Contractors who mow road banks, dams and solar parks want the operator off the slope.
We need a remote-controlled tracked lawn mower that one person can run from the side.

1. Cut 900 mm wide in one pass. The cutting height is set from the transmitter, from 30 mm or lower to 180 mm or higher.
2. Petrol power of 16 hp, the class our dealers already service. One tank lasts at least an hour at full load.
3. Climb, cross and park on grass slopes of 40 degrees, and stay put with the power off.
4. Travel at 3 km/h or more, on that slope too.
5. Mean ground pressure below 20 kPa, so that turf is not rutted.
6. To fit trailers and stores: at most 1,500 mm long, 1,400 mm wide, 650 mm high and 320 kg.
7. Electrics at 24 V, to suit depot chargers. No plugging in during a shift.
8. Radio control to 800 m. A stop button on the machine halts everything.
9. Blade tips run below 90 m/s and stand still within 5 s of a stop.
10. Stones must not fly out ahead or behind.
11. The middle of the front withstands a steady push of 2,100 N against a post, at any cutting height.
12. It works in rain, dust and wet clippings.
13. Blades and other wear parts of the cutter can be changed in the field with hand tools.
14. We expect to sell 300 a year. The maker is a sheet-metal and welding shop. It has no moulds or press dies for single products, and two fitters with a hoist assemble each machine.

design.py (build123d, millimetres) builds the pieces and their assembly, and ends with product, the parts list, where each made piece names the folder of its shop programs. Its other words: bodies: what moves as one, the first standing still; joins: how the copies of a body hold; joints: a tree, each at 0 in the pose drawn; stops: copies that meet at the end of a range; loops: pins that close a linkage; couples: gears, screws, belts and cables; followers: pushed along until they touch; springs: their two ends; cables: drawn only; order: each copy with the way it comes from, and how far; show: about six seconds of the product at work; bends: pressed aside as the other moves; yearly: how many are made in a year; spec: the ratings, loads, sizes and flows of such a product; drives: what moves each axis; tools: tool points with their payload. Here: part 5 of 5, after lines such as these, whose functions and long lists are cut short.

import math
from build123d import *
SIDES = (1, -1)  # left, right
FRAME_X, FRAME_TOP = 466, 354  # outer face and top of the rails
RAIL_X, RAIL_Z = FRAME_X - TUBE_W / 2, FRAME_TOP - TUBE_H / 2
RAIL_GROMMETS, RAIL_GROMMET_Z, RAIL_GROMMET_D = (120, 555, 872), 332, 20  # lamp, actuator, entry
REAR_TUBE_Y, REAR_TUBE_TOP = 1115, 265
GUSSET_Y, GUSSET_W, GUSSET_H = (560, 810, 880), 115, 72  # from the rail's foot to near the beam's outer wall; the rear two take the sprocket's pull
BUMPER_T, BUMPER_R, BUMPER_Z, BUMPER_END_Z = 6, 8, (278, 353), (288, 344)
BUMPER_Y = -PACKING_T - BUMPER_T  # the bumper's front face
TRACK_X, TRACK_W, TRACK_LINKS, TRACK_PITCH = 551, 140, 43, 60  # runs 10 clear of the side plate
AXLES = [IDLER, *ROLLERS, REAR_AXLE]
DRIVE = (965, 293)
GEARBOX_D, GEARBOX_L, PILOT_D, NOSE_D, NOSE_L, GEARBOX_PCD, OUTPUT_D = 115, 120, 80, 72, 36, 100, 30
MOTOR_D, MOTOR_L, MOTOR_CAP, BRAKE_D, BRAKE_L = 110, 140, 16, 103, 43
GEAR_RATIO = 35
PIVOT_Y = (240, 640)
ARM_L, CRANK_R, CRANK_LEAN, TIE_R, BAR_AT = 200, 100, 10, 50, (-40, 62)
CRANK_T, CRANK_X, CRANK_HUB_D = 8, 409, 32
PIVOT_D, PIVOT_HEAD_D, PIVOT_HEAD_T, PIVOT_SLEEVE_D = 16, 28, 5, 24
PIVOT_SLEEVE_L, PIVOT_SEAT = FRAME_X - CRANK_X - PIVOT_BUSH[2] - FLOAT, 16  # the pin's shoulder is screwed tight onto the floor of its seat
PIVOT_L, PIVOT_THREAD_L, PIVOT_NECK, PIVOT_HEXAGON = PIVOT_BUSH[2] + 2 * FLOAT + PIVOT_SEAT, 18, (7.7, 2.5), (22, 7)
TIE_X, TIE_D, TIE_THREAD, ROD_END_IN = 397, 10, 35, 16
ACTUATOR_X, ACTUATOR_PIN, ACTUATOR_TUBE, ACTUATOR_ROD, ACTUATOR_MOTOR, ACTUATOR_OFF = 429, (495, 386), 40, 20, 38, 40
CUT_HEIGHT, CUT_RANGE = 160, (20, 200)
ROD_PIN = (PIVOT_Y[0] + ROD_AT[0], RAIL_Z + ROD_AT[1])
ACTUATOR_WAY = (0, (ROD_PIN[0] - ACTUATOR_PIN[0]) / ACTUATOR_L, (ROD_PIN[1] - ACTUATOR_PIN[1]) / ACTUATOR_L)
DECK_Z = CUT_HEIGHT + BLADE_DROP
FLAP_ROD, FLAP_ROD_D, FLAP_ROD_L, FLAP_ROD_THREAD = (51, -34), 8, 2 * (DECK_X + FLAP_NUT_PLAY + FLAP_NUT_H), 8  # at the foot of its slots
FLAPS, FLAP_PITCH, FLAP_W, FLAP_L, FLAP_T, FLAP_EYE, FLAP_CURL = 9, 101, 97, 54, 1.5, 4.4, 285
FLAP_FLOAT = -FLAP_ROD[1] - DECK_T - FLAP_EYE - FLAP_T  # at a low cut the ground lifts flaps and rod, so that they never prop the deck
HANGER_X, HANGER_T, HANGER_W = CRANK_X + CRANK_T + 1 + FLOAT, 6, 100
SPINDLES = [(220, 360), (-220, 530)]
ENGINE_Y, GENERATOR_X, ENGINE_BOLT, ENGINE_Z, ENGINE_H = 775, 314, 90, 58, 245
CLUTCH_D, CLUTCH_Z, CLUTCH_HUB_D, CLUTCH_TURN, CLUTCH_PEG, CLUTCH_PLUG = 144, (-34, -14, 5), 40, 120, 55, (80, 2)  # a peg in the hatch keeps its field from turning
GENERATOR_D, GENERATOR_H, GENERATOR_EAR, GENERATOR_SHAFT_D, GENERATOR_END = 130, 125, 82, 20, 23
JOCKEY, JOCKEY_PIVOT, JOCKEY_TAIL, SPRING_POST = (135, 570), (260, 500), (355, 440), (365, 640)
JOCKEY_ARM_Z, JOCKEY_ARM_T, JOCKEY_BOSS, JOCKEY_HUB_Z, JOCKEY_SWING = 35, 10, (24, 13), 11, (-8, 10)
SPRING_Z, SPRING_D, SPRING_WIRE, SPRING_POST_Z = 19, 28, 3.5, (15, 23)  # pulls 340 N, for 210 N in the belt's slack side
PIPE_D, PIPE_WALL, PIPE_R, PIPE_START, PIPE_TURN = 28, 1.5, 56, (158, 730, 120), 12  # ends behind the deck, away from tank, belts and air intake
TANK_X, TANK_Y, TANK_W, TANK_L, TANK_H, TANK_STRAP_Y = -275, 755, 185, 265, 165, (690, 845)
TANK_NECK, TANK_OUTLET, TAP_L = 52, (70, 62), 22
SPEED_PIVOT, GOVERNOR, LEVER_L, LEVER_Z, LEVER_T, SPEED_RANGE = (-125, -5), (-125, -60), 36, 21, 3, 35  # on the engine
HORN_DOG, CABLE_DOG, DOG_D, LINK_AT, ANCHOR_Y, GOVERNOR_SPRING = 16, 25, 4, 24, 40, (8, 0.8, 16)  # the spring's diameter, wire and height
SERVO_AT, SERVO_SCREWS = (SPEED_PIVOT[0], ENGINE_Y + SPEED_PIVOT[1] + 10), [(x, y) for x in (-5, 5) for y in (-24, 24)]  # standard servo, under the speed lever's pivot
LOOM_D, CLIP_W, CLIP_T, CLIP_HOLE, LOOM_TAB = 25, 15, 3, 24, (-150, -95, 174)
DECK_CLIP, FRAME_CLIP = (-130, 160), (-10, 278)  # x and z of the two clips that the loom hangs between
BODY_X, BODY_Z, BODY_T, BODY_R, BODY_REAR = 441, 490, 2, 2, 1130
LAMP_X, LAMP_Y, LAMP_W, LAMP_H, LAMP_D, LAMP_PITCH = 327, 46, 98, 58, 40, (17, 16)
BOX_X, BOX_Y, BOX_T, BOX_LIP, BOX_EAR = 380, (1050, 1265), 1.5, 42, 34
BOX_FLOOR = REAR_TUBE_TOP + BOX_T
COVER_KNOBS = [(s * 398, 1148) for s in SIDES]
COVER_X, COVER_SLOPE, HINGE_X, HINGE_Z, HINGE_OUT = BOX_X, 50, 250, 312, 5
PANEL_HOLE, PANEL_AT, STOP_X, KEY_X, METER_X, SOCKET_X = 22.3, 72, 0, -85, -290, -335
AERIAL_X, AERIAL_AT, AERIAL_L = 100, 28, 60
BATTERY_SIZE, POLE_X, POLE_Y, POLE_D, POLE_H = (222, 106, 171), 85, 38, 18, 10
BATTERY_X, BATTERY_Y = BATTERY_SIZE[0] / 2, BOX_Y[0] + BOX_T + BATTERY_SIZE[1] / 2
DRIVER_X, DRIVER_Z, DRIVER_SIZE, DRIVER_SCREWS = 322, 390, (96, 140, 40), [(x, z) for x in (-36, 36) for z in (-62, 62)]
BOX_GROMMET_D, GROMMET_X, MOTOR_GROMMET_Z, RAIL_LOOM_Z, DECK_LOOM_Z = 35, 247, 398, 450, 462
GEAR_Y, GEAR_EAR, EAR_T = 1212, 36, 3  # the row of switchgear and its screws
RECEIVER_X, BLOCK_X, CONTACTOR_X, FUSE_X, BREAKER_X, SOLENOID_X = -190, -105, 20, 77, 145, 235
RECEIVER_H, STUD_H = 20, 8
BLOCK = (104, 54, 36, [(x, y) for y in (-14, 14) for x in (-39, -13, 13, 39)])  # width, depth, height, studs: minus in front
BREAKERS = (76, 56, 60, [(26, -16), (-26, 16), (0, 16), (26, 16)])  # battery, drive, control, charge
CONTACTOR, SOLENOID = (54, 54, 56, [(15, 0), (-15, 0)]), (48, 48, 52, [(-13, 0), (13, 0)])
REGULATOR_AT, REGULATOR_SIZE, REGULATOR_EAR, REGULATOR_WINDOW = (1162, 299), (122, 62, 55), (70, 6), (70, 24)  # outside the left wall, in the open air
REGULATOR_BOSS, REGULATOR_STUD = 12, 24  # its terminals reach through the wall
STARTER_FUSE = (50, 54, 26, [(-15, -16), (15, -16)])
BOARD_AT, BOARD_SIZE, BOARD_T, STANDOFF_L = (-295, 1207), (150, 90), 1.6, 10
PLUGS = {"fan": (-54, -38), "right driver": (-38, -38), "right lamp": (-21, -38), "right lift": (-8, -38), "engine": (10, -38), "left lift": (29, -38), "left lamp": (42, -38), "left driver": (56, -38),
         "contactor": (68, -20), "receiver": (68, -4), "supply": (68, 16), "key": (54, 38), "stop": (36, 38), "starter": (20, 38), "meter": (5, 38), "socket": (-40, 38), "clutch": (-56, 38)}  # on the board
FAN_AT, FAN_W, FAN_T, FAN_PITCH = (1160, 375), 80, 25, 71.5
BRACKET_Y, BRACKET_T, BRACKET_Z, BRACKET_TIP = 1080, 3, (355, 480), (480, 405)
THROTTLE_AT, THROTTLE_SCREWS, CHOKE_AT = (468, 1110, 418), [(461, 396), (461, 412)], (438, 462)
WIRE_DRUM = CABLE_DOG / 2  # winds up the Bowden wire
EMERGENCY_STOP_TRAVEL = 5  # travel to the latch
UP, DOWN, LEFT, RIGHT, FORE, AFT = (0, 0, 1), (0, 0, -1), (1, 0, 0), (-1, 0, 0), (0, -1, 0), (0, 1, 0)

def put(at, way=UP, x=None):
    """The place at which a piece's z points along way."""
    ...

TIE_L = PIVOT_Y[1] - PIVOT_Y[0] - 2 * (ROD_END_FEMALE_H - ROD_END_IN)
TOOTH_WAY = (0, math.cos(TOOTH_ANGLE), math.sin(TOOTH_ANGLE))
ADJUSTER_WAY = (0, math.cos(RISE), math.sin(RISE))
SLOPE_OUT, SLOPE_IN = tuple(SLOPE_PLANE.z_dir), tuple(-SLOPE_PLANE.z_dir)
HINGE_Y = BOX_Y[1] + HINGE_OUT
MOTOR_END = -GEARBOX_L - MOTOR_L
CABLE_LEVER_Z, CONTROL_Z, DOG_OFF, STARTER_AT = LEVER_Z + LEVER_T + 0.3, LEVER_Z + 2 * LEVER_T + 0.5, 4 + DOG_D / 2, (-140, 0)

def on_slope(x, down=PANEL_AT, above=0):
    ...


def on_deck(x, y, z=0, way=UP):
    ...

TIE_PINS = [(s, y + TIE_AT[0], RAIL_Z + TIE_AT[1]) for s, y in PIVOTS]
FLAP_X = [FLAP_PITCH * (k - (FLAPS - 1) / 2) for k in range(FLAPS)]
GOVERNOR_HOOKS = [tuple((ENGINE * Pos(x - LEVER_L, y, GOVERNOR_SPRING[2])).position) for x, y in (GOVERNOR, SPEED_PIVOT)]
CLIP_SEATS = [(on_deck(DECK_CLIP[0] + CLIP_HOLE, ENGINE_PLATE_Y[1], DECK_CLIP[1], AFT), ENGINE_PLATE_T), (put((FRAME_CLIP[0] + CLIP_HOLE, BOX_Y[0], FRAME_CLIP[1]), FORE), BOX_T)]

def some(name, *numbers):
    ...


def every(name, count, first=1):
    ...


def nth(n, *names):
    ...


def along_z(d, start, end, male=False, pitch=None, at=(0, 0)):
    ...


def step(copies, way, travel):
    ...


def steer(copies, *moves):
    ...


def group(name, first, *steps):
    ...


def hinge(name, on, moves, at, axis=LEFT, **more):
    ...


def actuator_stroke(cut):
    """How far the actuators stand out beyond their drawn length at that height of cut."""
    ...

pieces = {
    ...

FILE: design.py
    **{name: {"bought": what} for what, names in {
        "ISO4017 M5x12": ("Throttle screw",), "ISO4017 M6x12": ("Tank bolt", "Hatch bolt", "Nose bolt", "Stay bolt"), "ISO4017 M6x16": ("Curtain bolt", "Regulator bolt"), "ISO4017 M6x20": ("Lamp bolt",),
        "ISO4017 M8x12": ("Housing bolt",), "ISO4017 M8x20": ("Gearbox bolt", "Box bolt"),
        "ISO4017 M8x30": ("Generator bolt",), "ISO4017 M10x20": ("End bolt", "Blade bolt", "Engine bolt", "Post bolt"), "ISO4017 M10x25": ("Sprocket bolt",), "ISO4017 M10x30": ("Arm spring post",),
        "ISO4017 M10x40": ("Rod end bolt",), "ISO4017 M10x45": ("Deck spring post",), "ISO4017 M10x50": ("Jockey bolt",), "ISO4017 M10x70": ("Jockey post bolt",), "ROD M12x300": ("Adjuster bolt",),
        "ISO7045 M3x6": ("Board screw",), "ISO7045 M3x8": ("Servo screw",), "ISO7045 M4x8": ("Driver screw", "Switchgear screw"), "ISO7045 M4x30": ("Fan screw",), "ISO7380 M5x10": ("Hinge screw",),
        "ISO7040 M6": ("Lamp nut", "Clip nut"), "ISO7040 M8": ("Bumper nut", "Actuator nut", "Generator nut", "Box nut"), "ISO7040 M10": ("Rod end nut", "Jockey nut"),
        "ISO4035 M8": ("Choke nut", "Aerial nut", "Flap rod nut"), "ISO4035 M10": ("Tie rod nut", "Spring post nut"), "ISO4032 M12": ("Adjuster nut",),
        "ISO7089 M10": ("Actuator thrust washer",), "ISO7089 M20": ("Axle washer",), "DIN6799 9": ("Deck pin clip",), "STUD M6x16": ("Clip stud",), "STUD M6x20": ("Clutch peg",),
        "CLINCH M4": ("Box clinch nut",), "CLINCH M5": ("Hinge clinch nut",), "STANDOFF M3x10": ("Standoff",),
        "CLINCH M6": ("Deck clinch nut", "Plate clinch nut", "Body clinch nut", "Knob clinch nut", "Regulator clinch nut"),
    }.items() for name in names},
}
pieces["Pivot pin"]["threads"] = [along_z(10, PIVOT_L + PIVOT_NECK[1], PIVOT_L + PIVOT_THREAD_L, True)]
pieces["Pivot sleeve"]["threads"] = [along_z(10, PIVOT_SLEEVE_L - PIVOT_SEAT, -PIVOT_HEAD_T)]
pieces["Tie rod"]["threads"] = [along_z(10, s * TIE_L / 2, s * (TIE_L / 2 - TIE_THREAD), True) for s in SIDES]
pieces["Flap rod"]["threads"] = [along_z(8, s * FLAP_ROD_L / 2, s * (FLAP_ROD_L / 2 - FLAP_ROD_THREAD), True) for s in SIDES]

bodies = {
    "frame": [],
    "lift frame": ["Cross bar-1", *[c for n in (1, 2) for c in nth(n, "Front crank", "Pin boss", "Bar plug", "Crank hub", "Pivot bush", "Arm bush", "Rod end ball", "Rod end spacer", "Rod end bolt", "Rod end nut")],
                   *[c for n in (3, 4) for c in nth(n, "Actuator pin", "Actuator thrust washer", "Actuator nut")]],
    "deck": [*nth(1, "Deck", "Deck rib", "Curtain", "Curtain strip", "Engine plate", "Engine block", "Engine cowl", "Silencer", "Silencer guard", "Tail pipe", "Pipe stay", "Stay bolt", "Governor spring",
                  "Clutch field", "Clutch peg", "Generator case", "Blade belt", "Generator belt", "Belt hatch", "Jockey post", "Jockey post bolt", "Jockey stop", "Deck spring post", "Jockey spring",
                  "Fuel tank", "Fuel cap", "Fuel tap", "Throttle servo", "Clip stud", "Loom clip", "Clip nut"),
             "Spring post nut-2", *every("End washer", 3, 7),
             *[c for name, count in {"Flap lug": FLAPS - 1, "Deck hanger": 4, "Deck pin": 4, "Deck pin clip": 4, "Deck clinch nut": 8, "Plate clinch nut": 5, "Curtain bolt": 5, "Spindle housing": 2, "Housing bolt": 8,
                                     "Spindle bearing outer ring": 4, "Engine post": 7, "Post bolt": 7, "Engine bolt": 4, "Generator bolt": 2, "Generator nut": 2, "Tank strap": 2, "Tank bolt": 4,
                                     "Hatch bolt": 3, "Jockey nut": 2, "Servo screw": 4}.items() for c in every(name, count)]],
    "flap rod": ["Flap rod-1", *every("Flap rod nut", 2)],
    "crankshaft": [*nth(1, "Crankshaft", "Engine key", "Engine pulley", "Clutch rotor", "Clutch pulley"), *nth(5, "End washer", "End lock washer", "End bolt")],
    "generator rotor": [*nth(1, "Generator rotor", "Generator key", "Generator pulley"), *nth(6, "End washer", "End lock washer", "End bolt")],
    "jockey arm": [*nth(1, "Jockey arm", "Jockey hub", "Jockey bolt", "Arm spring post", "Spring post nut"), "Jockey nut-3", *nth(5, "Crank hub", "Pivot bush")],
    **{name.lower(): [f"{name}-1"] for name in ("Jockey pulley", "Servo horn", "Speed lever", "Cable lever", "Governor lever", "Throttle lever", "Choke lever")},
    "box cover": [*nth(1, "Box cover", "Stop button body", "Stop button nut", "Stop button contacts", "Key switch", "Voltmeter", "Charging socket", "Aerial", "Aerial nut"),
                  *every("Panel nut", 3), *every("Hinge moving leaf", 2), *every("Hinge screw", 4, 5), *every("Hinge clinch nut", 4, 5)],
    "stop button": ["Stop button head-1"], **{f"flap {n}": [f"Flap-{n}"] for n in range(1, FLAPS + 1)},
}
STROKE = [actuator_stroke(cut) for cut in CUT_RANGE]
KNOB_TURNS, HAND_RANGE, SPEED_AXIS = 12 * 360, 70, (SPEED_PIVOT[0], ENGINE_Y + SPEED_PIVOT[1], DECK_Z + ENGINE_Z + LEVER_Z)
joints = [
    hinge("lift cranks", "frame", "lift frame", (0, PIVOT_Y[0], RAIL_Z)),
    hinge("deck", "lift frame", "deck", (0, PIVOT_Y[0] + ARM_L, RAIL_Z)),
    hinge("engine", "deck", "crankshaft", (0, ENGINE_Y, DECK_Z), DOWN),
    hinge("generator", "deck", "generator rotor", (GENERATOR_X, ENGINE_Y, DECK_Z), DOWN),
    hinge("jockey arm", "deck", "jockey arm", (*JOCKEY_PIVOT, DECK_Z), UP, range=list(JOCKEY_SWING), holds_by=["Jockey pulley-1", "Blade belt-1"]),  # takes up 50 mm of belt
    hinge("jockey pulley", "jockey arm", "jockey pulley", (*JOCKEY, DECK_Z), DOWN),
    hinge("throttle servo", "deck", "servo horn", SPEED_AXIS, DOWN, range=[0, SPEED_RANGE]),
    hinge("cable lever", "deck", "cable lever", SPEED_AXIS, DOWN, range=[0, SPEED_RANGE]),
    hinge("speed lever", "deck", "speed lever", SPEED_AXIS, DOWN, range=[0, SPEED_RANGE]),  # servo or hand throttle, whichever asks more, stretches the governor spring with it
    hinge("governor", "deck", "governor lever", (GOVERNOR[0], ENGINE_Y + GOVERNOR[1], SPEED_AXIS[2]), UP, range=[0, 20], holds_by="load"),  # the flyweights shut the throttle against that spring
    hinge("hand throttle", "frame", "throttle lever", THROTTLE_AT, range=[-HAND_RANGE, 0], holds_by=["Throttle case-1", "Throttle lever-1"]),
    hinge("choke", "frame", "choke lever", (CHOKE_AT[0], BRACKET_Y, CHOKE_AT[1]), AFT, range=[0, 60], holds_by=["Choke body-1", "Choke lever-1"]),
    hinge("box cover", "frame", "box cover", (0, HINGE_Y, HINGE_Z), RIGHT, range=[0, 90], after={"left cover knob": KNOB_TURNS, "right cover knob": KNOB_TURNS}),
    {"name": "stop button", "type": "slide", "on": "box cover", "moves": "stop button", "at": list(on_slope(STOP_X).position), "axis": list(SLOPE_IN), "range": [0, EMERGENCY_STOP_TRAVEL],
     "holds_by": ["Stop button body-1", "Stop button head-1"]},
    {"name": "flap rod", "type": "slide", "on": "deck", "moves": "flap rod", "at": [0, FLAP_ROD[0], DECK_Z + FLAP_ROD[1]], "axis": list(UP), "range": [0, round(FLAP_FLOAT, 1)],
     "holds_by": "load"},  # lies loose in its slots, so that either end can ride over a hump
    *[hinge(f"flap {n}", "flap rod", f"flap {n}", (x, FLAP_ROD[0], DECK_Z + FLAP_ROD[1]), slack=True) for n, x in enumerate(FLAP_X, 1)],
]

joins = [
    *[[c, "Deck-1", "press"] for c in every("Deck clinch nut", 8)], *[[c, "Body-1", "press"] for c in every("Body clinch nut", 8)],
    *[[c, "Engine plate-1", "press"] for c in [*every("Plate clinch nut", 5), "Clip stud-1"]], ["Clip stud-2", "Box-1", "press"], ["Clutch peg-1", "Belt hatch-1", "press"],
    *[[c, "Box-1", "press"] for c in every("Box clinch nut", 24) + every("Knob clinch nut", 2) + every("Hinge clinch nut", 4) + every("Regulator clinch nut", 2) + every("Standoff", 6)],
    *[[c, "Box cover-1", "press"] for c in every("Hinge clinch nut", 4, 5)], *[[c, "Box-1", "snap"] for c in every("Box grommet", 5)],
    *[[c, "Deck-1", "weld"] for c in ["Deck rib-1", "Jockey stop-1", *every("Deck hanger", 4), *every("Flap lug", FLAPS - 1)]], *[[c, "Engine plate-1", "weld"] for c in every("Engine post", 7)],
    *[[c, "Box-1", "weld"] for c in ["Throttle bracket-1", "Battery stop-1", *every("Vent hood", 2)]],
    ["Tail pipe-1", "Silencer-1", "weld"], ["Pipe stay-1", "Tail pipe-1", "weld"],
    ["Crank hub-5", "Jockey arm-1", "weld"], ["Pivot bush-5", "Crank hub-5", "press"], ["Rain ledge-1", "Body-1", "weld"], ["Foam tape-1", "Rain ledge-1", "glue"],
    *[[c, "Battery strap-1", "glue"] for c in every("Battery pad", 4)],
]
loops, drives = [], [
    {"joint": "engine", "by": ["Engine block-1", "Crankshaft-1"], "rated": 31, "peak": 31, "speed": 3600 * 6},
    {"joint": "throttle servo", "by": ["Throttle servo-1", "Servo horn-1"], "rated": 0.7, "peak": 2, "speed": 350},
]
couples = [
    {"follows": "generator", "drive": "engine", "between": ["Generator pulley-1", "Engine pulley-1"], "belt": "Generator belt-1"},
    {"follows": "jockey pulley", "drive": "engine", "between": ["Jockey pulley-1", "Clutch pulley-1"], "belt": "Blade belt-1", "crossed": True},  # runs on the belt's back
    {"follows": "cable lever", "drive": "hand throttle", "ratio": -SPEED_RANGE / HAND_RANGE, "cable": True},
]
welding, running_gear, lift_fitting, spindle_fitting = [], [], [], []
for n, (s, side) in enumerate(zip(SIDES, ("left", "right")), 1):
    out, inward, rail, beam, pair = (s, 0, 0), (-s, 0, 0), f"{side.title()} rail-1", f"{side.title()} beam-1", (2 * n - 1, 2 * n)
    rear_crank_copy, gussets = f"Rear crank-{n}", every("Gusset", len(GUSSET_Y), len(GUSSET_Y) * (n - 1) + 1)
    bodies |= {
        f"{side} sprocket": [*nth(n, "Gearbox output", "Sprocket key", "Sprocket hub", "Sprocket", "End washer", "End lock washer", "End bolt"),
                             *every("Sprocket lock washer", 4, 4 * n - 3), *every("Sprocket bolt", 4, 4 * n - 3)],
        f"{side} motor rotor": nth(n, "Motor rotor", "Brake disc"),
        f"{side} rear crank": [rear_crank_copy, *nth(n + 2, "Crank hub", "Pivot bush", "Arm bush", "Rod end ball", "Rod end spacer", "Rod end bolt", "Rod end nut")],
        f"{side} tie rod": [f"Tie rod-{n}", *some("Rod end", n, n + 2), *some("Tie rod nut", n, n + 2)],
        f"{side} actuator": nth(n, "Actuator housing", "Actuator motor"), f"{side} actuator rod": [f"Actuator rod-{n}"],
        f"{side} blade": [*nth(n, "Spindle", "Spindle spacer", "Spindle key", "Blade pulley", "Blade"), *nth(n + 2, "End washer", "End lock washer", "End bolt"),
                          *some("Spindle bearing inner ring", *pair), *some("Blade lock washer", *pair), *some("Blade bolt", *pair)],
        f"{side} cover knob": [f"Cover knob-{n}"],
    }
    joints += [
        hinge(f"{side} track", "frame", f"{side} sprocket", (s * TRACK_X, *DRIVE)),
        hinge(f"{side} motor", "frame", f"{side} motor rotor", (s * (FRAME_X - GEARBOX_L), *DRIVE)),
        hinge(f"{side} rear crank", "frame", f"{side} rear crank", (s * CRANK_X, PIVOT_Y[1], RAIL_Z)),
        hinge(f"{side} tie rod", "lift frame", f"{side} tie rod", (s * TIE_X, *TIE_PINS[0][1:])),
        hinge(f"{side} actuator swing", "frame", f"{side} actuator", (s * ACTUATOR_X, *ACTUATOR_PIN)),
        {"name": f"{side} lift", "type": "slide", "on": f"{side} actuator", "moves": f"{side} actuator rod", "at": [s * ACTUATOR_X, *ROD_PIN], "axis": list(ACTUATOR_WAY), "range": STROKE},
        hinge(f"{side} blade", "deck", f"{side} blade", (*SPINDLES[n - 1], DECK_Z), DOWN),
        {"name": f"{side} cover knob", "type": "screw", "on": "frame", "moves": f"{side} cover knob", "at": [*COVER_KNOBS[n - 1], BODY_Z], "axis": list(UP), "pitch": 1, "range": [0, KNOB_TURNS], "comes_out": True},
    ]
    loops += [
        {"between": [f"{side} rear crank", "deck"], "at": [s * HANGER_X, PIVOT_Y[1] + ARM_L, RAIL_Z], "axis": list(LEFT)},
        {"between": [f"{side} tie rod", f"{side} rear crank"], "at": [s * TIE_X, *TIE_PINS[2][1:]], "axis": list(LEFT)},
        {"between": [f"{side} actuator rod", "lift frame"], "at": [s * ACTUATOR_X, *ROD_PIN], "axis": list(LEFT)},
    ]
    drives += [
        {"joint": f"{side} track", "by": nth(n, "Motor stator", "Motor rotor"), "rated": 104, "peak": 170, "speed": 720, "brake": True},
        {"joint": f"{side} lift", "by": nth(n, "Actuator housing", "Actuator rod"), "rated": 1500, "peak": 1500, "speed": 6, "brake": True},
    ]
    couples += [
        {"follows": f"{side} motor", "drive": f"{side} track", "ratio": GEAR_RATIO, "between": nth(n, "Motor rotor", "Gearbox output"), "unit": True},
        {"follows": f"{side} blade", "drive": "engine", "between": [f"Blade pulley-{n}", "Clutch pulley-1"], "belt": "Blade belt-1"},
    ]
    joins += [[a, b, "weld"] for a, b in [(rail, "Front tube-1"), (f"Side plate-{n}", rail), (f"Side plate-{n}", "Rear tube-1"), (f"Side plate-{n}", beam), (f"Actuator lug-{n}", rail),
                                          (f"Pin boss-{n}", f"Front crank-{n}"), *[(c, rail) for c in some("Pivot sleeve", n, n + 2)], (f"Adjuster lug-{n}", beam), *[(c, to) for c in gussets for to in (beam, f"Side plate-{n}")],
                                          (f"Front crank-{n}", "Cross bar-1"), (f"Crank hub-{n}", f"Front crank-{n}"), (f"Crank hub-{n + 2}", rear_crank_copy), (f"Lamp hanger-{n}", "Body-1")]]
    joins += [[a, b, "press"] for a, b in [(f"Tube plug-{n}", rail), *[(c, rail) for c in some("Rivet nut", *pair)], (f"Bar plug-{n}", "Cross bar-1"), *[nth(k, "Pivot bush", "Crank hub") for k in (n, n + 2)], (f"Arm bush-{n}", f"Front crank-{n}"), (f"Arm bush-{n + 2}", rear_crank_copy),
                                           (f"Spindle bearing outer ring-{2 * n}", f"Spindle housing-{n}"), *[(c, f"Spindle-{n}") for c in some("Spindle bearing inner ring", *pair)]]]
    joins += [[c, rail, "snap"] for c in every("Rail grommet", 3, 3 * n - 2)]
    welding += [
        step(rail, AFT, 60), step(some("Pivot sleeve", n, n + 2), out, 50), step(f"Actuator lug-{n}", UP, 40), step(f"Side plate-{n}", out, 40),
        group(f"{side} beam", beam, step(f"Adjuster lug-{n}", UP, 40)), step(f"@{side} beam", out, 40), step(gussets, UP, 150),
    ]
    nuts, ahead = every("Adjuster nut", 4, 4 * n - 3), tuple(-v for v in ADJUSTER_WAY)
    running_gear += [
        group(f"{side} adjuster", f"Adjuster bolt-{n}", step(nuts[1], ahead, 40), step(f"Adjuster fork-{n}", ahead, 40), step(nuts[0], ahead, 130), step(nuts[2], ADJUSTER_WAY, 80), step(f"Axle spacer-{5 * n - 4}", out, 20)),
        step(f"@{side} adjuster", ahead, 450), step(nuts[3], ADJUSTER_WAY, 60),
    ]
    for k, (y, z) in enumerate(AXLES, 1):
        w, wheel = 5 * (n - 1) + k, f"Road wheel-{4 * (n - 1) + k}" if k < 5 else f"Rear wheel-{n}"
        rings = [nth(m, "Wheel bearing outer ring", "Wheel bearing inner ring") for m in (2 * w - 1, 2 * w)]
        bodies[f"{side} wheel {k}"] = [wheel, rings[0][0], rings[1][0]]
        joints.append(hinge(f"{side} wheel {k}", "frame", f"{side} wheel {k}", (s * TRACK_X, y, z)))
        couples.append({"follows": f"{side} wheel {k}", "drive": f"{side} track", "between": [wheel, f"Sprocket-{n}"], "belt": f"Track-{n}"})
        joins += [[ring[0], wheel, "press"] for ring in rings]
        running_gear += [
            group(f"{side} wheel {k}", wheel, step(rings[0], RIGHT, 30), step(f"Bearing spacer-{w}", LEFT, 60), step(rings[1], LEFT, 30)),
            step(f"@{side} wheel {k}", DOWN, 150), step(f"Axle nut-{w}", inward, 60), *[step(f"Axle spacer-{w}", DOWN, 80)] * (k > 1), step(f"Axle washer-{w}", out, 20), step(f"Axle bolt-{w}", out, 160),
        ]
    running_gear += [
        step(f"Tube plug-{n}", AFT, 15), step(some("Rivet nut", *pair), UP, 60), step(every("Rail grommet", 3, 3 * n - 2), inward, 15),
        steer([*nth(n, "Gearbox case", "Gearbox output", "Output seal", "Motor stator", "Motor rotor", "Brake body", "Brake disc"), *some("Output bearing", *pair), *some("Motor end cap", *pair), *some("Motor bearing", *pair)], (-s * 100, 0, 0), (0, 0, 200)),
        step(every("Gearbox bolt", 4, 4 * n - 3), out, 170), step(f"Sprocket key-{n}", TOOTH_WAY, 30), step(f"Sprocket hub-{n}", out, 120), step(f"Sprocket-{n}", out, 90),
        *[step(every(name, 4, 4 * n - 3), out, 90) for name in ("Sprocket lock washer", "Sprocket bolt")], *[step(c, out, 80) for c in nth(n, "End washer", "End lock washer", "End bolt")],
        {"put": [f"Track-{n}"], "in_place": "wound"},  # endless: levered on with the idler slid back
    ]
    rings = [nth(m, "Spindle bearing outer ring", "Spindle bearing inner ring") for m in pair]
    spindle_fitting += [
        group(f"{side} spindle", f"Spindle housing-{n}", step(rings[0], DOWN, 40), step(f"Spindle spacer-{n}", UP, 50), step(rings[1], UP, 30), step(f"Spindle-{n}", DOWN, 100),
              step(f"Spindle key-{n}", LEFT if s > 0 else AFT, 70), step(f"Blade pulley-{n}", UP, 40), *[step(c, UP, 30) for c in nth(n + 2, "End washer", "End lock washer", "End bolt")]),
        step(f"@{side} spindle", UP, 160), step(every("Housing bolt", 4, 4 * n - 3), DOWN, 60),
    ]
    lift_fitting += [
        group(f"{side} rear crank", rear_crank_copy, step(f"Crank hub-{n + 2}", out, 30), step(f"Pivot bush-{n + 2}", out, 30), step(f"Arm bush-{n + 2}", out, 30), step(f"Rod end bolt-{n + 2}", out, 50)),
        steer(f"@{side} rear crank", (-s * 5, 0, 0), (0, 0, 300)),
        steer(some("Pivot pin", n, n + 2), (-s * 100, 0, 0), (0, 0, 300)),
        step(some("Deck pin", n, n + 2), inward, 24), step(some("Deck pin clip", n, n + 2), UP, 80),
        group(f"{side} tie rod", f"Tie rod-{n}", step(f"Tie rod nut-{n}", FORE, 30), step(f"Tie rod nut-{n + 2}", AFT, 30),
              step(nth(n, "Rod end", "Rod end ball"), FORE, 30), step(nth(n + 2, "Rod end", "Rod end ball"), AFT, 30)),
        step(some("Rod end spacer", n, n + 2), inward, 36), steer(f"@{side} tie rod", (-s * 32, 0, 0), (0, 0, 200)), step(some("Rod end nut", n, n + 2), inward, 20),
        step(nth(n, "Actuator housing", "Actuator motor", "Actuator rod"), UP, 150), step(some("Actuator thrust washer", n, n + 2), UP, 60),
        step(some("Actuator pin", n, n + 2), out, 60), step(some("Actuator nut", n, n + 2), inward, 20),
    ]

order = [
    {"put": ["Front tube-1"]}, *welding, step("Rear tube-1", AFT, 120), *running_gear,
    step(every("Crush sleeve", 4), AFT, 40), step("Bumper packing-1", FORE, 80), step("Bumper-1", FORE, 80), step(every("Bumper bolt", 4), FORE, 100), step(every("Bumper nut", 4), AFT, 40),
    group("mower deck", "Deck-1", step(["Deck rib-1", "Jockey stop-1", *every("Deck hanger", 4)], UP, 40), step(every("Flap lug", FLAPS - 1), DOWN, 60),
          steer(every("Deck clinch nut", 5), (0, -10, 0), (0, 0, -60)), step(every("Deck clinch nut", 3, 6), UP, 120), *spindle_fitting,
          group("jockey spring", "Jockey spring-1", step("Arm spring post-1", DOWN, 50), step("Spring post nut-1", UP, 30), step("Deck spring post-1", UP, 70), step("Spring post nut-2", DOWN, 50)),
          group("jockey", "Jockey arm-1", step("Crank hub-5", DOWN, 30), step("Pivot bush-5", UP, 30), step(nth(1, "Jockey hub", "Jockey pulley"), DOWN, 30), step("Jockey bolt-1", DOWN, 70), step("Jockey nut-3", UP, 30),
                step("@jockey spring", DOWN, 60)),  # the posts go in first, and a spring puller hooks it on
          step(["Jockey post-1", "End washer-8"], UP, 120), step("Jockey post bolt-1", DOWN, 110), step("@jockey", UP, 120), step("End washer-7", UP, 120), step("Jockey nut-1", UP, 120),
          step("End washer-9", DOWN, 60), step("Jockey nut-2", DOWN, 60),
          group("engine", nth(1, "Engine block", "Engine cowl", "Silencer", "Silencer guard", "Governor lever", "Speed lever", "Cable lever", "Governor spring", "Crankshaft"),
                step("Tail pipe-1", tuple(Vector(AFT).rotate(Axis.Z, PIPE_TURN)), 200), step("Pipe stay-1", LEFT, 100)),
          group("power unit", "Engine plate-1", step([*every("Engine post", 7), *every("Plate clinch nut", 5)], DOWN, 70), step("Clip stud-1", FORE, 30), step("Loom clip-1", AFT, 30), step("Clip nut-1", AFT, 40),
                step("Throttle servo-1", UP, 40), step(every("Servo screw", 4), UP, 30), step("Servo horn-1", UP, 20),
                step(nth(1, "Generator case", "Generator rotor"), UP, 80), step("Generator key-1", LEFT, 160), step(every("Generator bolt", 2), UP, 160), step(every("Generator nut", 2), DOWN, 60),
                step("Generator pulley-1", DOWN, 60), step("@engine", UP, 250), step(every("Engine bolt", 4), DOWN, 100), step("Stay bolt-1", UP, 260), step("Engine key-1", LEFT, 160), step("Engine pulley-1", DOWN, 90),
                {"put": ["Generator belt-1"], "in_place": "wound"}, step(nth(1, "Clutch rotor", "Clutch pulley", "Clutch field"), DOWN, 90),
                *[step(some(name, 5, 6), DOWN, 70) for name in ("End washer", "End lock washer", "End bolt")]),
          step("@power unit", UP, 300), step(every("Post bolt", 7), DOWN, 80),
          {"put": ["Blade belt-1"], "in_place": "wound"},  # endless: it goes round the clutch from below, through the hatch, and lies under the generator belt
          group("hatch", "Belt hatch-1", step("Clutch peg-1", DOWN, 30)), step("@hatch", DOWN, 70), step(every("Hatch bolt", 3), DOWN, 60),
          step(every("Blade", 2), DOWN, 50), step(every("Blade lock washer", 4), DOWN, 20), step(every("Blade bolt", 4), DOWN, 30),
          step(every("Flap", FLAPS), DOWN, 60), step("Flap rod-1", LEFT, 950), step("Flap rod nut-1", LEFT, 15), step("Flap rod nut-2", RIGHT, 15),
          step("Curtain-1", AFT, 20), step("Curtain strip-1", AFT, 20), step(every("Curtain bolt", 5), AFT, 25)),
    step("@mower deck", DOWN, 520),
    group("lift frame", "Cross bar-1", step("Front crank-1", LEFT, 20), step("Front crank-2", RIGHT, 20), step("Crank hub-1", LEFT, 30), step("Crank hub-2", RIGHT, 30), step(every("Pin boss", 2), UP, 40),
          step(nth(1, "Pivot bush", "Arm bush", "Bar plug"), LEFT, 40), step(nth(2, "Pivot bush", "Arm bush", "Bar plug"), RIGHT, 40), step("Rod end bolt-1", LEFT, 50), step("Rod end bolt-2", RIGHT, 50)),
    step("@lift frame", UP, 300), *lift_fitting,
    step(nth(1, "Fuel tank", "Fuel cap", "Fuel tap"), UP, 320), step(every("Tank strap", 2), UP, 320), step(every("Tank bolt", 4), UP, 320),
    group("electrical box", "Box-1", step("Throttle bracket-1", LEFT, 50), step("Battery stop-1", UP, 240), step(every("Knob clinch nut", 2), DOWN, 230),
          step("Vent hood-1", LEFT, 50), step("Vent hood-2", RIGHT, 50),
          step(every("Box clinch nut", 12) + every("Standoff", 6), DOWN, 20), step(every("Box clinch nut", 8, 13), FORE, 10),
          step(every("Box clinch nut", 4, 21), RIGHT, 50), steer(every("Hinge clinch nut", 4), (0, -14, 0), (0, 0, 220)), step(every("Box grommet", 5), FORE, 15),
          steer(every("Regulator clinch nut", 2), (-10, 0, 0), (0, 0, 220)), steer("Clip stud-2", (0, 25, 0), (0, 0, 230)), step("Loom clip-2", FORE, 30), step("Clip nut-2", FORE, 40),
          step(every("Vent filter", 2), DOWN, 160), step("Charge regulator-1", LEFT, 120), step(every("Regulator bolt", 2), LEFT, 120),
          step(every("Motor driver", 2), UP, 200), steer(every("Driver screw", 8), (0, 60, 0), (0, 0, 220)), step("Control board-1", UP, 230), step(every("Board screw", 6), UP, 230),
          step(nth(1, "Receiver", "Distribution block", "Contactor", "Starter fuse", "Breakers", "Starter solenoid"), UP, 240), step(every("Switchgear screw", 12), UP, 240),
          step("Fan-1", UP, 160), steer(every("Fan screw", 4), (40, 0, 0), (0, 140, 0)),
          step(nth(1, "Choke body", "Choke lever"), FORE, 50), step("Choke nut-1", AFT, 200), step(nth(1, "Throttle case", "Throttle lever"), AFT, 200), step(every("Throttle screw", 2), FORE, 50)),
    step("@electrical box", UP, 270), step("Battery-1", UP, 240), step("Battery-2", UP, 240), group("hold-down", "Battery strap-1", step(some("Battery pad", 1, 3), DOWN, 200), step("Battery pad-2", RIGHT, 30), step("Battery pad-4", LEFT, 30)), step("@hold-down", UP, 240),
    step(every("Box bolt", 2), UP, 280), steer(every("Box bolt", 2, 3), (0, 0, 48), (0, 0, 230)), step(every("Box nut", 4), DOWN, 240),
    group("body", "Body-1", step(every("Lamp hanger", 2), DOWN, 140), step("Rain ledge-1", DOWN, 140), step("Foam tape-1", AFT, 40), step(every("Body clinch nut", 6), DOWN, 140), steer(every("Body clinch nut", 2, 7), (0, 0, 10), (0, 40, 0), (0, 0, -40)),
          step([c for n in (1, 2) for c in nth(n, "Lamp housing", "Lamp reflector", "Lamp lens")], DOWN, 110), step(every("Lamp bolt", 2), DOWN, 110), steer(every("Lamp nut", 2), (0, 0, 14), (40, 0, 0), (0, 0, -130))),
    step("@body", UP, 200), step(every("Side bolt", 4), UP, 180), step(every("Nose bolt", 2), DOWN, 380),
    group("box cover", "Box cover-1", step(every("Hinge clinch nut", 4, 5), FORE, 150), step(nth(1, "Stop button body", "Stop button head", "Key switch", "Voltmeter", "Charging socket", "Aerial"), SLOPE_OUT, 60),
          step([*every("Panel nut", 3), "Stop button nut-1", "Aerial nut-1"], SLOPE_IN, 120), step("Stop button contacts-1", SLOPE_IN, 100),
          step([c for n in (1, 2) for c in nth(n, "Hinge fixed leaf", "Hinge moving leaf")], AFT, 30), step(every("Hinge screw", 4, 5), AFT, 30)),
    step("@box cover", (0, 0.7, 0.7), 200), step(every("Hinge screw", 4), AFT, 30), step(every("Cover knob", 2), UP, 40),
    step("Lid-1", UP, 80), step(every("Lid knob", 6), UP, 90),
]

# Wiring: all ways, but for the loops at the hand levers

def cable(d, colour, *runs):
    """Each run (body, corner, corner, ...) is tied to its body, with round corners; from one run to the next the cable hangs free."""
    through = []
    for body, *corners in runs:
        corners, r = [Vector(c) for c in corners], 3.6 * d
        ways = [(b - a).normalized() for a, b in zip(corners, corners[1:])]
        points = [(corners[0], ways[0])]
        for p, a, b in zip(corners[1:], ways, ways[1:]):
            half = math.radians(a.get_angle(b)) / 2
            points += [(p - a * r * math.tan(half), a), (p + (b - a).normalized() * (r / math.cos(half) - r), (a + b).normalized()), (p + b * r * math.tan(half), b)]
        through += [[body, [round(v, 2) for v in p], [round(v, 3) for v in way]] for p, way in points + [(corners[-1], ways[-1])]]
    return {"d": d, "finish": f"{colour} rubber", "through": through}


def rise(point, z):
    return point, (point[0], point[1], z)


def fall(point, z):
    return rise(point, z)[::-1]


def stud(x, gear, k, y=GEAR_Y, z=BOX_FLOOR):
    return x + gear[3][k][0], y + gear[3][k][1], z + gear[2] + STUD_H


def plug(name, off=0):
    return BOARD_AT[0] + PLUGS[name][0] + off, BOARD_AT[1] + PLUGS[name][1], REAR_TUBE_TOP + STANDOFF_L + BOARD_T


def pole(x, toward):
    """From a battery's pole, level, toward a corner."""
    centre = Vector(x, BATTERY_Y + POLE_Y, BOX_FLOOR + BATTERY_SIZE[2] + POLE_H / 2)
    corner = Vector(toward[0], toward[1], centre.Z)
    return centre + (corner - centre).normalized() * POLE_D / 2, corner


def at_driver(x, z, y):
    return (x, y, z), (x, BOX_Y[0] + BOX_T + DRIVER_SIZE[2], z)


def under_cover(*corners):
    return ["box cover", *[on_slope(x, down, -depth).position for x, down, depth in corners]]


def service_loop(d, x, name):
    """From a unit in the cover to its plug, with a loose loop over the board that lets the cover open."""
    return cable(d, "grey", under_cover((x, PANEL_AT + 9.5, 20), (x, 122, 20)), ["frame", (x, 1212, 355), (x, 1184, 355), (x, 1184, 316), *fall(plug(name), 316)])


def in_loom(name, clip, z):
    """A cable's place in the bundle, at height z in the line of the deck's clip (0) or of the frame's (1); the hanging loop turns the bundle over."""
    centres = [(at * Pos(-CLIP_HOLE, 0, LOOM_D / 2 + CLIP_T)).position for at, t in CLIP_SEATS]
    span, off = Vector(*tuple(centres[0] - centres[1])[:2]).normalized(), Vector(LOOM[name][1], -LOOM[name][2])
    x, y, _ = centres[clip] + (off if clip else off - span * 2 * off.dot(span))
    return x, y, z


def to_deck(name, colour, before, after, grommet=True):
    """Out of the middle grommet and down through the frame's clip, then in a hanging loop up into the deck's."""
    d, u, v = LOOM[name]
    way = [(u, 1092, DECK_LOOM_Z + v), (u, 992 - v, DECK_LOOM_Z + v), in_loom(name, 1, FRAME_CLIP[1] + 30)] * grommet
    return cable(d, colour, ["frame", *before, *way, in_loom(name, 1, FRAME_CLIP[1] - CLIP_W / 2)], ["deck", in_loom(name, 0, DECK_Z + DECK_CLIP[1] - CLIP_W / 2), *after])


def on_engine(x, y, z):
    return x, ENGINE_Y + y, DECK_Z + ENGINE_Z + z


def past_clip(name, z):
    return in_loom(name, 0, DECK_Z + ENGINE_Z + z)


INNER_POLE, OUTER_POLE, LANE = BATTERY_X - POLE_X, BATTERY_X + POLE_X, (1169, 1179)
MINUS, PLUS = [[stud(BLOCK_X, BLOCK, row + k) for k in range(4)] for row in (0, 4)]
BREAKER_IN, BREAKER_DRIVE, BREAKER_CONTROL, BREAKER_CHARGE = [stud(BREAKER_X, BREAKERS, k) for k in range(4)]
FUSE_IN, FUSE_OUT = [stud(FUSE_X, STARTER_FUSE, k) for k in range(2)]
SOLENOID_IN, SOLENOID_OUT = [stud(SOLENOID_X, SOLENOID, k) for k in range(2)]
REGULATOR_FACE = BOX_X - REGULATOR_BOSS
REGULATOR_MINUS, REGULATOR_PLUS = [(REGULATOR_FACE - STUD_H, REGULATOR_AT[0] + k * REGULATOR_STUD, REGULATOR_AT[1]) for k in (-1, 1)]
CLUTCH_SOCKET, CLUTCH_LEAD = [tuple((on_deck(0, ENGINE_Y) * Rot(0, 0, CLUTCH_TURN) * Pos(r, 0, CLUTCH_PLUG[1] + 2)).position) for r in (CLUTCH_PLUG[0], 160)]
LOOM = {"U": (6, -6.5, -6.5), "V": (6, -0.5, -9.3), "W": (6, 2, -3.5), "starter": (8, 0.5, 3.5), "earth": (8, -8, 1.5), "throttle": (5, 8, -3),  # diameter and place in the bundle
        "choke": (4, 9, 3), "clutch": (4, -5, 9), "servo": (3, 0, 10), "ignition": (3, 5, 9)}  # each is cut to hang 330 between the clips, which are 240 apart at most
RECEIVER_TOP, WIRE_X, WIRE_Z = BOX_FLOOR + RECEIVER_H, SPEED_PIVOT[0] - CABLE_DOG, CABLE_LEVER_Z + LEVER_T / 2
WIRE_OUT = (THROTTLE_AT[0], THROTTLE_AT[1] - WIRE_DRUM, THROTTLE_AT[2] - 30)
BOWDEN = to_deck("throttle", "black", [*rise(WIRE_OUT, 375), (THROTTLE_AT[0], 1120, 322), (506, 1112, 322), (496, 1068, 400), (455, 1060, 435), (400, 1036, 455), (300, 1036, 475), (60, 1040, 475), in_loom("throttle", 1, 330)],
                 [past_clip("throttle", 130), on_engine(WIRE_X, 95, 130), on_engine(WIRE_X, 95, WIRE_Z), on_engine(WIRE_X, ANCHOR_Y + 5, WIRE_Z)], False)

# Rails   24 V, 40 Ah: two batteries in series (25 mm2); 125 A breaker, contactor, block, and 16 mm2 to each driver
#         28 V, 70 A: generator, three single cores of 10 mm2 (125 C), regulator, 80 A breaker, batteries; with the engine off, 5 A from the charging socket
#         24 V, 16 A: control breaker, key switch, board       12 V: the lower battery, 150 A fuse, solenoid, starter       5 V on the board: 2 A for logic and receiver, 3 A for the servo alone
# Loads   track motors, 60 A and 120 A at peak: their drivers, by 3 x 6 mm2; Hall sensors (5 cores) and brakes (2 cores, 24 V 1 A) likewise
#         drivers: speed, direction and enable from the board       receiver: serial input of the board, aerial by coax
#         actuators, 2.5 A each: the board's up and down relays       lamps, 0.6 A each: lamp relay       fan and voltmeter: the key's rail
#         blade clutch, 2.1 A, by two cores: clutch relay; without current, or with a broken lead, it lets go and brakes the blades
#         starter solenoid's coil, 1.5 A, by two cores: the start relay feeds it from behind key and stop button       ignition: earthed until the run relay pulls in       throttle servo: 5 V and a pulse from the board
#         stop button: one contact cuts the coils of contactor, solenoid and of clutch, run, start and lift relays, so that blades, drives, lift and engine stop and the brakes fall in; the board reads the other
cables = [
    cable(9, "red", ["frame", pole(INNER_POLE, (0, BATTERY_Y + POLE_Y))[0], pole(-INNER_POLE, (0, BATTERY_Y + POLE_Y))[0]]),
    cable(9, "red", ["frame", *pole(OUTER_POLE, BREAKER_IN), BREAKER_IN]),
    cable(9, "black", ["frame", *pole(-OUTER_POLE, MINUS[0]), MINUS[0]]),
    cable(9, "red", ["frame", *rise(BREAKER_DRIVE, 370), *fall(stud(CONTACTOR_X, CONTACTOR, 0), 370)]),
    cable(9, "red", ["frame", *rise(stud(CONTACTOR_X, CONTACTOR, 1), 365), *fall(PLUS[3], 365)]),
    cable(8, "red", ["frame", REGULATOR_PLUS, (300, *REGULATOR_PLUS[1:]), (300, 1236, 372), *fall(BREAKER_CHARGE, 372)]),
    cable(8, "black", ["frame", REGULATOR_MINUS, (300, *REGULATOR_MINUS[1:]), (250, LANE[1], 345), (-20, LANE[1], 345), *fall(MINUS[3], 345)]),
    cable(7, "red", ["frame", *rise(PLUS[2], 380), (-30, LANE[0], 372), (350, LANE[0], 360), *at_driver(350, 346, 1125)]),
    cable(7, "black", ["frame", *rise(MINUS[2], 358), (-45, LANE[0], 358), *at_driver(330, 346, LANE[0])]),
    cable(7, "red", ["frame", *rise(PLUS[0], 362), (-200, 1190, 362), *at_driver(-320, 362, 1130)]),
    cable(7, "black", ["frame", *rise(MINUS[1], 348), (-165, LANE[0], 348), (-225, LANE[0], 348), *at_driver(-300, 346, 1130)]),
    cable(4, "red", ["frame", *rise(BREAKER_CONTROL, 354), (125, 1250, 348), (-205, 1250, 330), *fall(plug("supply", -2.5), 330)]),
    cable(4, "black", ["frame", (BLOCK_X - BLOCK[0] / 2, 1210, 298), (-195, 1210, 298), *fall(plug("supply", 2.5), 305)]),
    cable(3, "black", ["frame", *rise(plug("contactor"), 296), (-200, LANE[1], 296), (-45, LANE[1], 296), (-30, 1195, 296), (CONTACTOR_X - CONTACTOR[0] / 2, 1195, 296)]),
    *[cable(1.6, colour, ["frame", *rise(plug("receiver", 2.5 * k), 304 - 2.5 * k), *fall((RECEIVER_X - 2.5 * k, 1195, RECEIVER_TOP), 304 - 2.5 * k)])
      for k, colour in zip((-1, 0, 1), ("black", "red", "white"))],
    cable(3, "black", ["frame", *rise(plug("fan"), 305), *fall((-366, FAN_AT[0] - 20, FAN_AT[1] - FAN_W / 2), 305)]),
    cable(4, "grey", ["frame", *rise(plug("left driver"), 308), (215, LANE[0], 308), (270, 1120, 316), (358, 1120, 316), (358, 1120, 425), at_driver(358, 425, 0)[1]]),
    cable(4, "grey", ["frame", *rise(plug("right driver"), 425), at_driver(plug("right driver")[0], 425, 0)[1]]),
    cable(3, "black", under_cover((AERIAL_X, AERIAL_AT, 14), (AERIAL_X, AERIAL_AT, 28), (AERIAL_X, 135, 8), (RECEIVER_X, 135, 8), (RECEIVER_X, 135, 25)),
          ["frame", *fall((RECEIVER_X, 1232, RECEIVER_TOP), 300)]),
    cable(5, "grey", under_cover((STOP_X, PANEL_AT + 19, 30), (STOP_X, 112, 22), (plug("stop")[0], 112, 22), (plug("stop")[0], 140, 22)), ["frame", *fall(plug("stop"), 295)]),
    cable(5, "grey", under_cover((KEY_X, PANEL_AT + 9.5, 16), (KEY_X, 120, 10), (plug("key")[0], 120, 10), (plug("key")[0], 142, 18)), ["frame", *fall(plug("key"), 295)]),
    service_loop(3, METER_X, "meter"),
    service_loop(5, SOCKET_X, "socket"),
    cable(8, "red", ["frame", *pole(INNER_POLE, FUSE_IN), FUSE_IN]),
    cable(8, "red", ["frame", *rise(FUSE_OUT, 385), *fall(SOLENOID_IN, 385)]),
    cable(4, "grey", ["frame", plug("starter"), (plug("starter")[0], 1254, 298), (193, 1254, 298), (193, GEAR_Y, 298), (SOLENOID_X - SOLENOID[0] / 2, GEAR_Y, 298)]),
    *[to_deck(phase, "black", [(x, y + off, z + off) for x, y, z in ((REGULATOR_FACE, *REGULATOR_AT), (315, *REGULATOR_AT), (285, 1152, 420), (270, 1120, 468), (120, 1102, 468))]
              + [(55, 1094 + off, DECK_LOOM_Z + LOOM[phase][2])],
              [past_clip(phase, 141 + off), on_engine(140, 125, 134 + off), on_engine(GENERATOR_X, 110, 103 + off), on_engine(GENERATOR_X, GENERATOR_D / 2, 103 + off)])
      for phase, off in zip("UVW", (6, 0, -6))],
    to_deck("starter", "red", [*rise(SOLENOID_OUT, 410), (110, 1205, 410), (110, 1165, 466), (30, 1125, 466)], [past_clip("starter", 138), on_engine(STARTER_AT[0], 70, 138), on_engine(STARTER_AT[0], 34, 138)]),
    to_deck("earth", "black", pole(-OUTER_POLE, (-150, 1118)), [past_clip("earth", 134), on_engine(-70, 118, 125), on_engine(-45, 102.5, 125)]),
    to_deck("servo", "grey", [*rise(plug("engine", -4), 464), (-200, 1108, 476), (-20, 1108, 478)],
            [past_clip("servo", 124), on_engine(-122, 105, 124), on_engine(-122, 105, 8), on_engine(SERVO_AT[0], SERVO_AT[1] - ENGINE_Y + 20, 8)]),
    to_deck("ignition", "black", [*rise(plug("engine", 4), 470), (-200, 1124, 478), (-10, 1120, 478)], [past_clip("ignition", 122), on_engine(-75, 115, 112), on_engine(-58, 96, 112)]),
    to_deck("clutch", "black", [*rise(plug("clutch"), 335), (-345, 1175, 420), (-320, 1115, 478), (-200, 1092, 474)],
            [past_clip("clutch", 126), (*CLUTCH_LEAD[:2], DECK_Z + ENGINE_Z + 126), CLUTCH_LEAD, CLUTCH_SOCKET]),
    BOWDEN,
    to_deck("choke", "black", [(CHOKE_AT[0], BRACKET_Y + 13, CHOKE_AT[1]), (CHOKE_AT[0], 1115, CHOKE_AT[1]), (410, 1115, 345), (410, 1030, 345), in_loom("choke", 1, 312)],
            [past_clip("choke", 144), on_engine(-178, 60, 140), on_engine(-178, -90, 85), on_engine(-160, -160, 85), on_engine(-132, -160, 85)], False),  # Bowden cable
    {"d": 1.5, "finish": "steel", "through": [["throttle lever", [*WIRE_OUT[:2], THROTTLE_AT[2]], list(DOWN)], *BOWDEN["through"],
                                              ["cable lever", list(on_engine(WIRE_X, SPEED_PIVOT[1] - DOG_OFF + 3.5, WIRE_Z)), list(FORE)]]},  # the hand throttle's wire, inside that sheath
    {"d": 2, "finish": "steel", "through": [["governor lever", list(on_engine(GOVERNOR[0] - LINK_AT, GOVERNOR[1] - 4, LEVER_Z + 1.5)), list(FORE)],
                                            ["deck", list(on_engine(-120, -150, 55)), list(FORE)]]},  # wire link from the governor to the throttle
    cable(10, "black", ["deck", *[(x, TANK_Y - TANK_L / 2 - TAP_L, DECK_Z + ENGINE_Z + TANK_OUTLET[1]) for x in (TANK_X + TANK_OUTLET[0] + 20, -132)]]),  # fuel hose
]
MOTOR_LEADS = [(12, 338, 1140, (0, -5), (GROMMET_X, MOTOR_D / 2)),  # phases: diameter, x at the driver, y of the turn, place in the grommet, x and radius at the motor
               (4, 285, 1112, (4, 8), (FRAME_X + MOTOR_END + 8, MOTOR_D / 2 + 1)),  # Hall sensors
               (4, 300, 1120, (-4, 8), (FRAME_X + MOTOR_END - 18, BRAKE_D / 2))]  # brake
for s, side in zip(SIDES, ("left", "right")):
    for d, x, turn, (u, v), (end, r) in MOTOR_LEADS:
        lane, z = s * (GROMMET_X + u), MOTOR_GROMMET_Z + v
        cables.append(cable(d, "black", ["frame", *at_driver(s * x, z, turn)[::-1], (lane, turn, z), *[(lane, 1020 - 2 * u, z)] * (u != 0), *fall((s * end, DRIVE[0], DRIVE[1] + r), z)]))
    for name, k, out_at in (("lamp", -1, RAIL_GROMMETS[0]), ("lift", 1, RAIL_GROMMETS[1])):  # inside the rail
        start, x, high, drop, z = plug(f"{side} {name}"), s * GROMMET_X + 4 * k, RAIL_LOOM_Z + 4 * k, s * (400 + 5 * k), RAIL_GROMMET_Z + 3.5 * k
        inside = [*rise(start, 325 + 5 * k), (x, LANE[0], 325 + 5 * k), *rise((x, 1132, 325 + 5 * k), high)] if s > 0 else [*rise(start, high), (x, 1100, high)]
        way = ["frame", *inside, (x, 1015, high), (drop, 960, 400 + 5 * k), *fall((drop, RAIL_GROMMETS[2], z), 400 + 5 * k), (s * 458, RAIL_GROMMETS[2], z), (s * 458, out_at, z)]
        if name == "lamp":
            cables.append(cable(5, "black", way + [*rise((s * 366, out_at, z), 414), (s * 366, LAMP_Y + LAMP_D, 414)]))
        else:
            gear_case = put((s * ACTUATOR_X, *ACTUATOR_PIN), ACTUATOR_WAY, (s, 0, 0)) * Pos(-ACTUATOR_OFF - 8, 0, 20)
            cables.append(cable(5, "black", way + [*rise((s * 375, out_at, z), 358)], [f"{side} actuator", (gear_case * Pos(0, 0, -20)).position, gear_case.position]))
FLAPS_BACK = {f"flap {n}": 54 for n in range(1, FLAPS + 1)}  # at the lowest cut they trail on the ground

product = {
    "name": "Remote-controlled tracked lawn mower, 900 mm cut",
    "yearly": 300,
    "pieces": pieces,
    "bodies": bodies,
    "joins": joins,
    "joints": joints,
    "loops": loops,
    "couples": couples,
    "followers": [{"joint": "speed lever", "between": ["Speed lever-1", "Servo horn-1", "Cable lever-1"], "toward": -1}],
    "drives": drives,
    "stops": [{"joint": "box cover", "at": 90, "between": ["Hinge moving leaf-1", "Hinge fixed leaf-1"]},
              {"joint": "jockey arm", "at": JOCKEY_SWING[1], "between": ["Jockey arm-1", "Jockey stop-1"]},
              {"joint": "flap rod", "at": 0, "between": ["Flap rod-1", "Deck-1"]}, {"joint": "flap rod", "at": round(FLAP_FLOAT, 1), "between": ["Flap-5", "Deck-1"]}],
    "bends": [["Blade belt-1", "Jockey pulley-1"]],
    "springs": [{"copy": "Jockey spring-1", "from": ["jockey arm", [*JOCKEY_TAIL, DECK_Z + SPRING_Z]], "to": ["deck", [*SPRING_POST, DECK_Z + SPRING_Z]]},
                {"copy": "Governor spring-1", "from": ["governor lever", list(GOVERNOR_HOOKS[0])], "to": ["speed lever", list(GOVERNOR_HOOKS[1])]}],
    "cables": cables,
    "order": order,
    "show": [
        {"move": {"left lift": STROKE[0], "right lift": STROKE[0], "flap rod": math.floor(FLAP_FLOAT), "throttle servo": SPEED_RANGE}, "seconds": 1.5},
        {"light": True, "move": {"engine": 360, "left track": 90, "right track": 90, **FLAPS_BACK}, "seconds": 0.6, "steady": True},
        {"move": {"engine": 1440, "left track": 360, "right track": 360, "flap rod": 0}, "seconds": 1.8, "steady": True},
        {"move": {"engine": 2160, "left track": 540, "right track": 180}, "seconds": 1.2, "steady": True},
        {"move": {"left lift": STROKE[1], "right lift": STROKE[1], "throttle servo": 0, **dict.fromkeys(FLAPS_BACK, 0)}, "seconds": 1.5},
    ],
    "tools": [{"on": "Deck-1", "at": [0, (SPINDLES[0][1] + SPINDLES[1][1]) / 2, CUT_HEIGHT], "payload_kg": 0}],  # the middle of the cut; it carries nothing
    "spec": {
        "size": [1320, 1250, 560], "grams": 316000, "volts": 24, "watts": 2000, "hot": {"Silencer-1": 400, "Tail pipe-1": 350},  # the watts are the generator's
        "flows": [{"of": "petrol", "bar": 0.02, "bore": 4, "in": [TANK_X + TANK_NECK, TANK_Y, DECK_Z + ENGINE_Z + TANK_H],
                   "out": [TANK_X + TANK_OUTLET[0] + 18, TANK_Y - TANK_L / 2 - TAP_L, DECK_Z + ENGINE_Z + TANK_OUTLET[1]]}],  # from the filler neck through the tap to the fuel hose
        "loads": [{"on": "Bumper-1", "newtons": 2100, "way": list(AFT), "at": [0, BUMPER_Y, sum(BUMPER_Z) / 2]},
                  *[{"joint": f"{side} {axis}", "newton_metres": torque} for side in ("left", "right") for axis, torque in (("track", 170), ("blade", 15))]],
    },
}
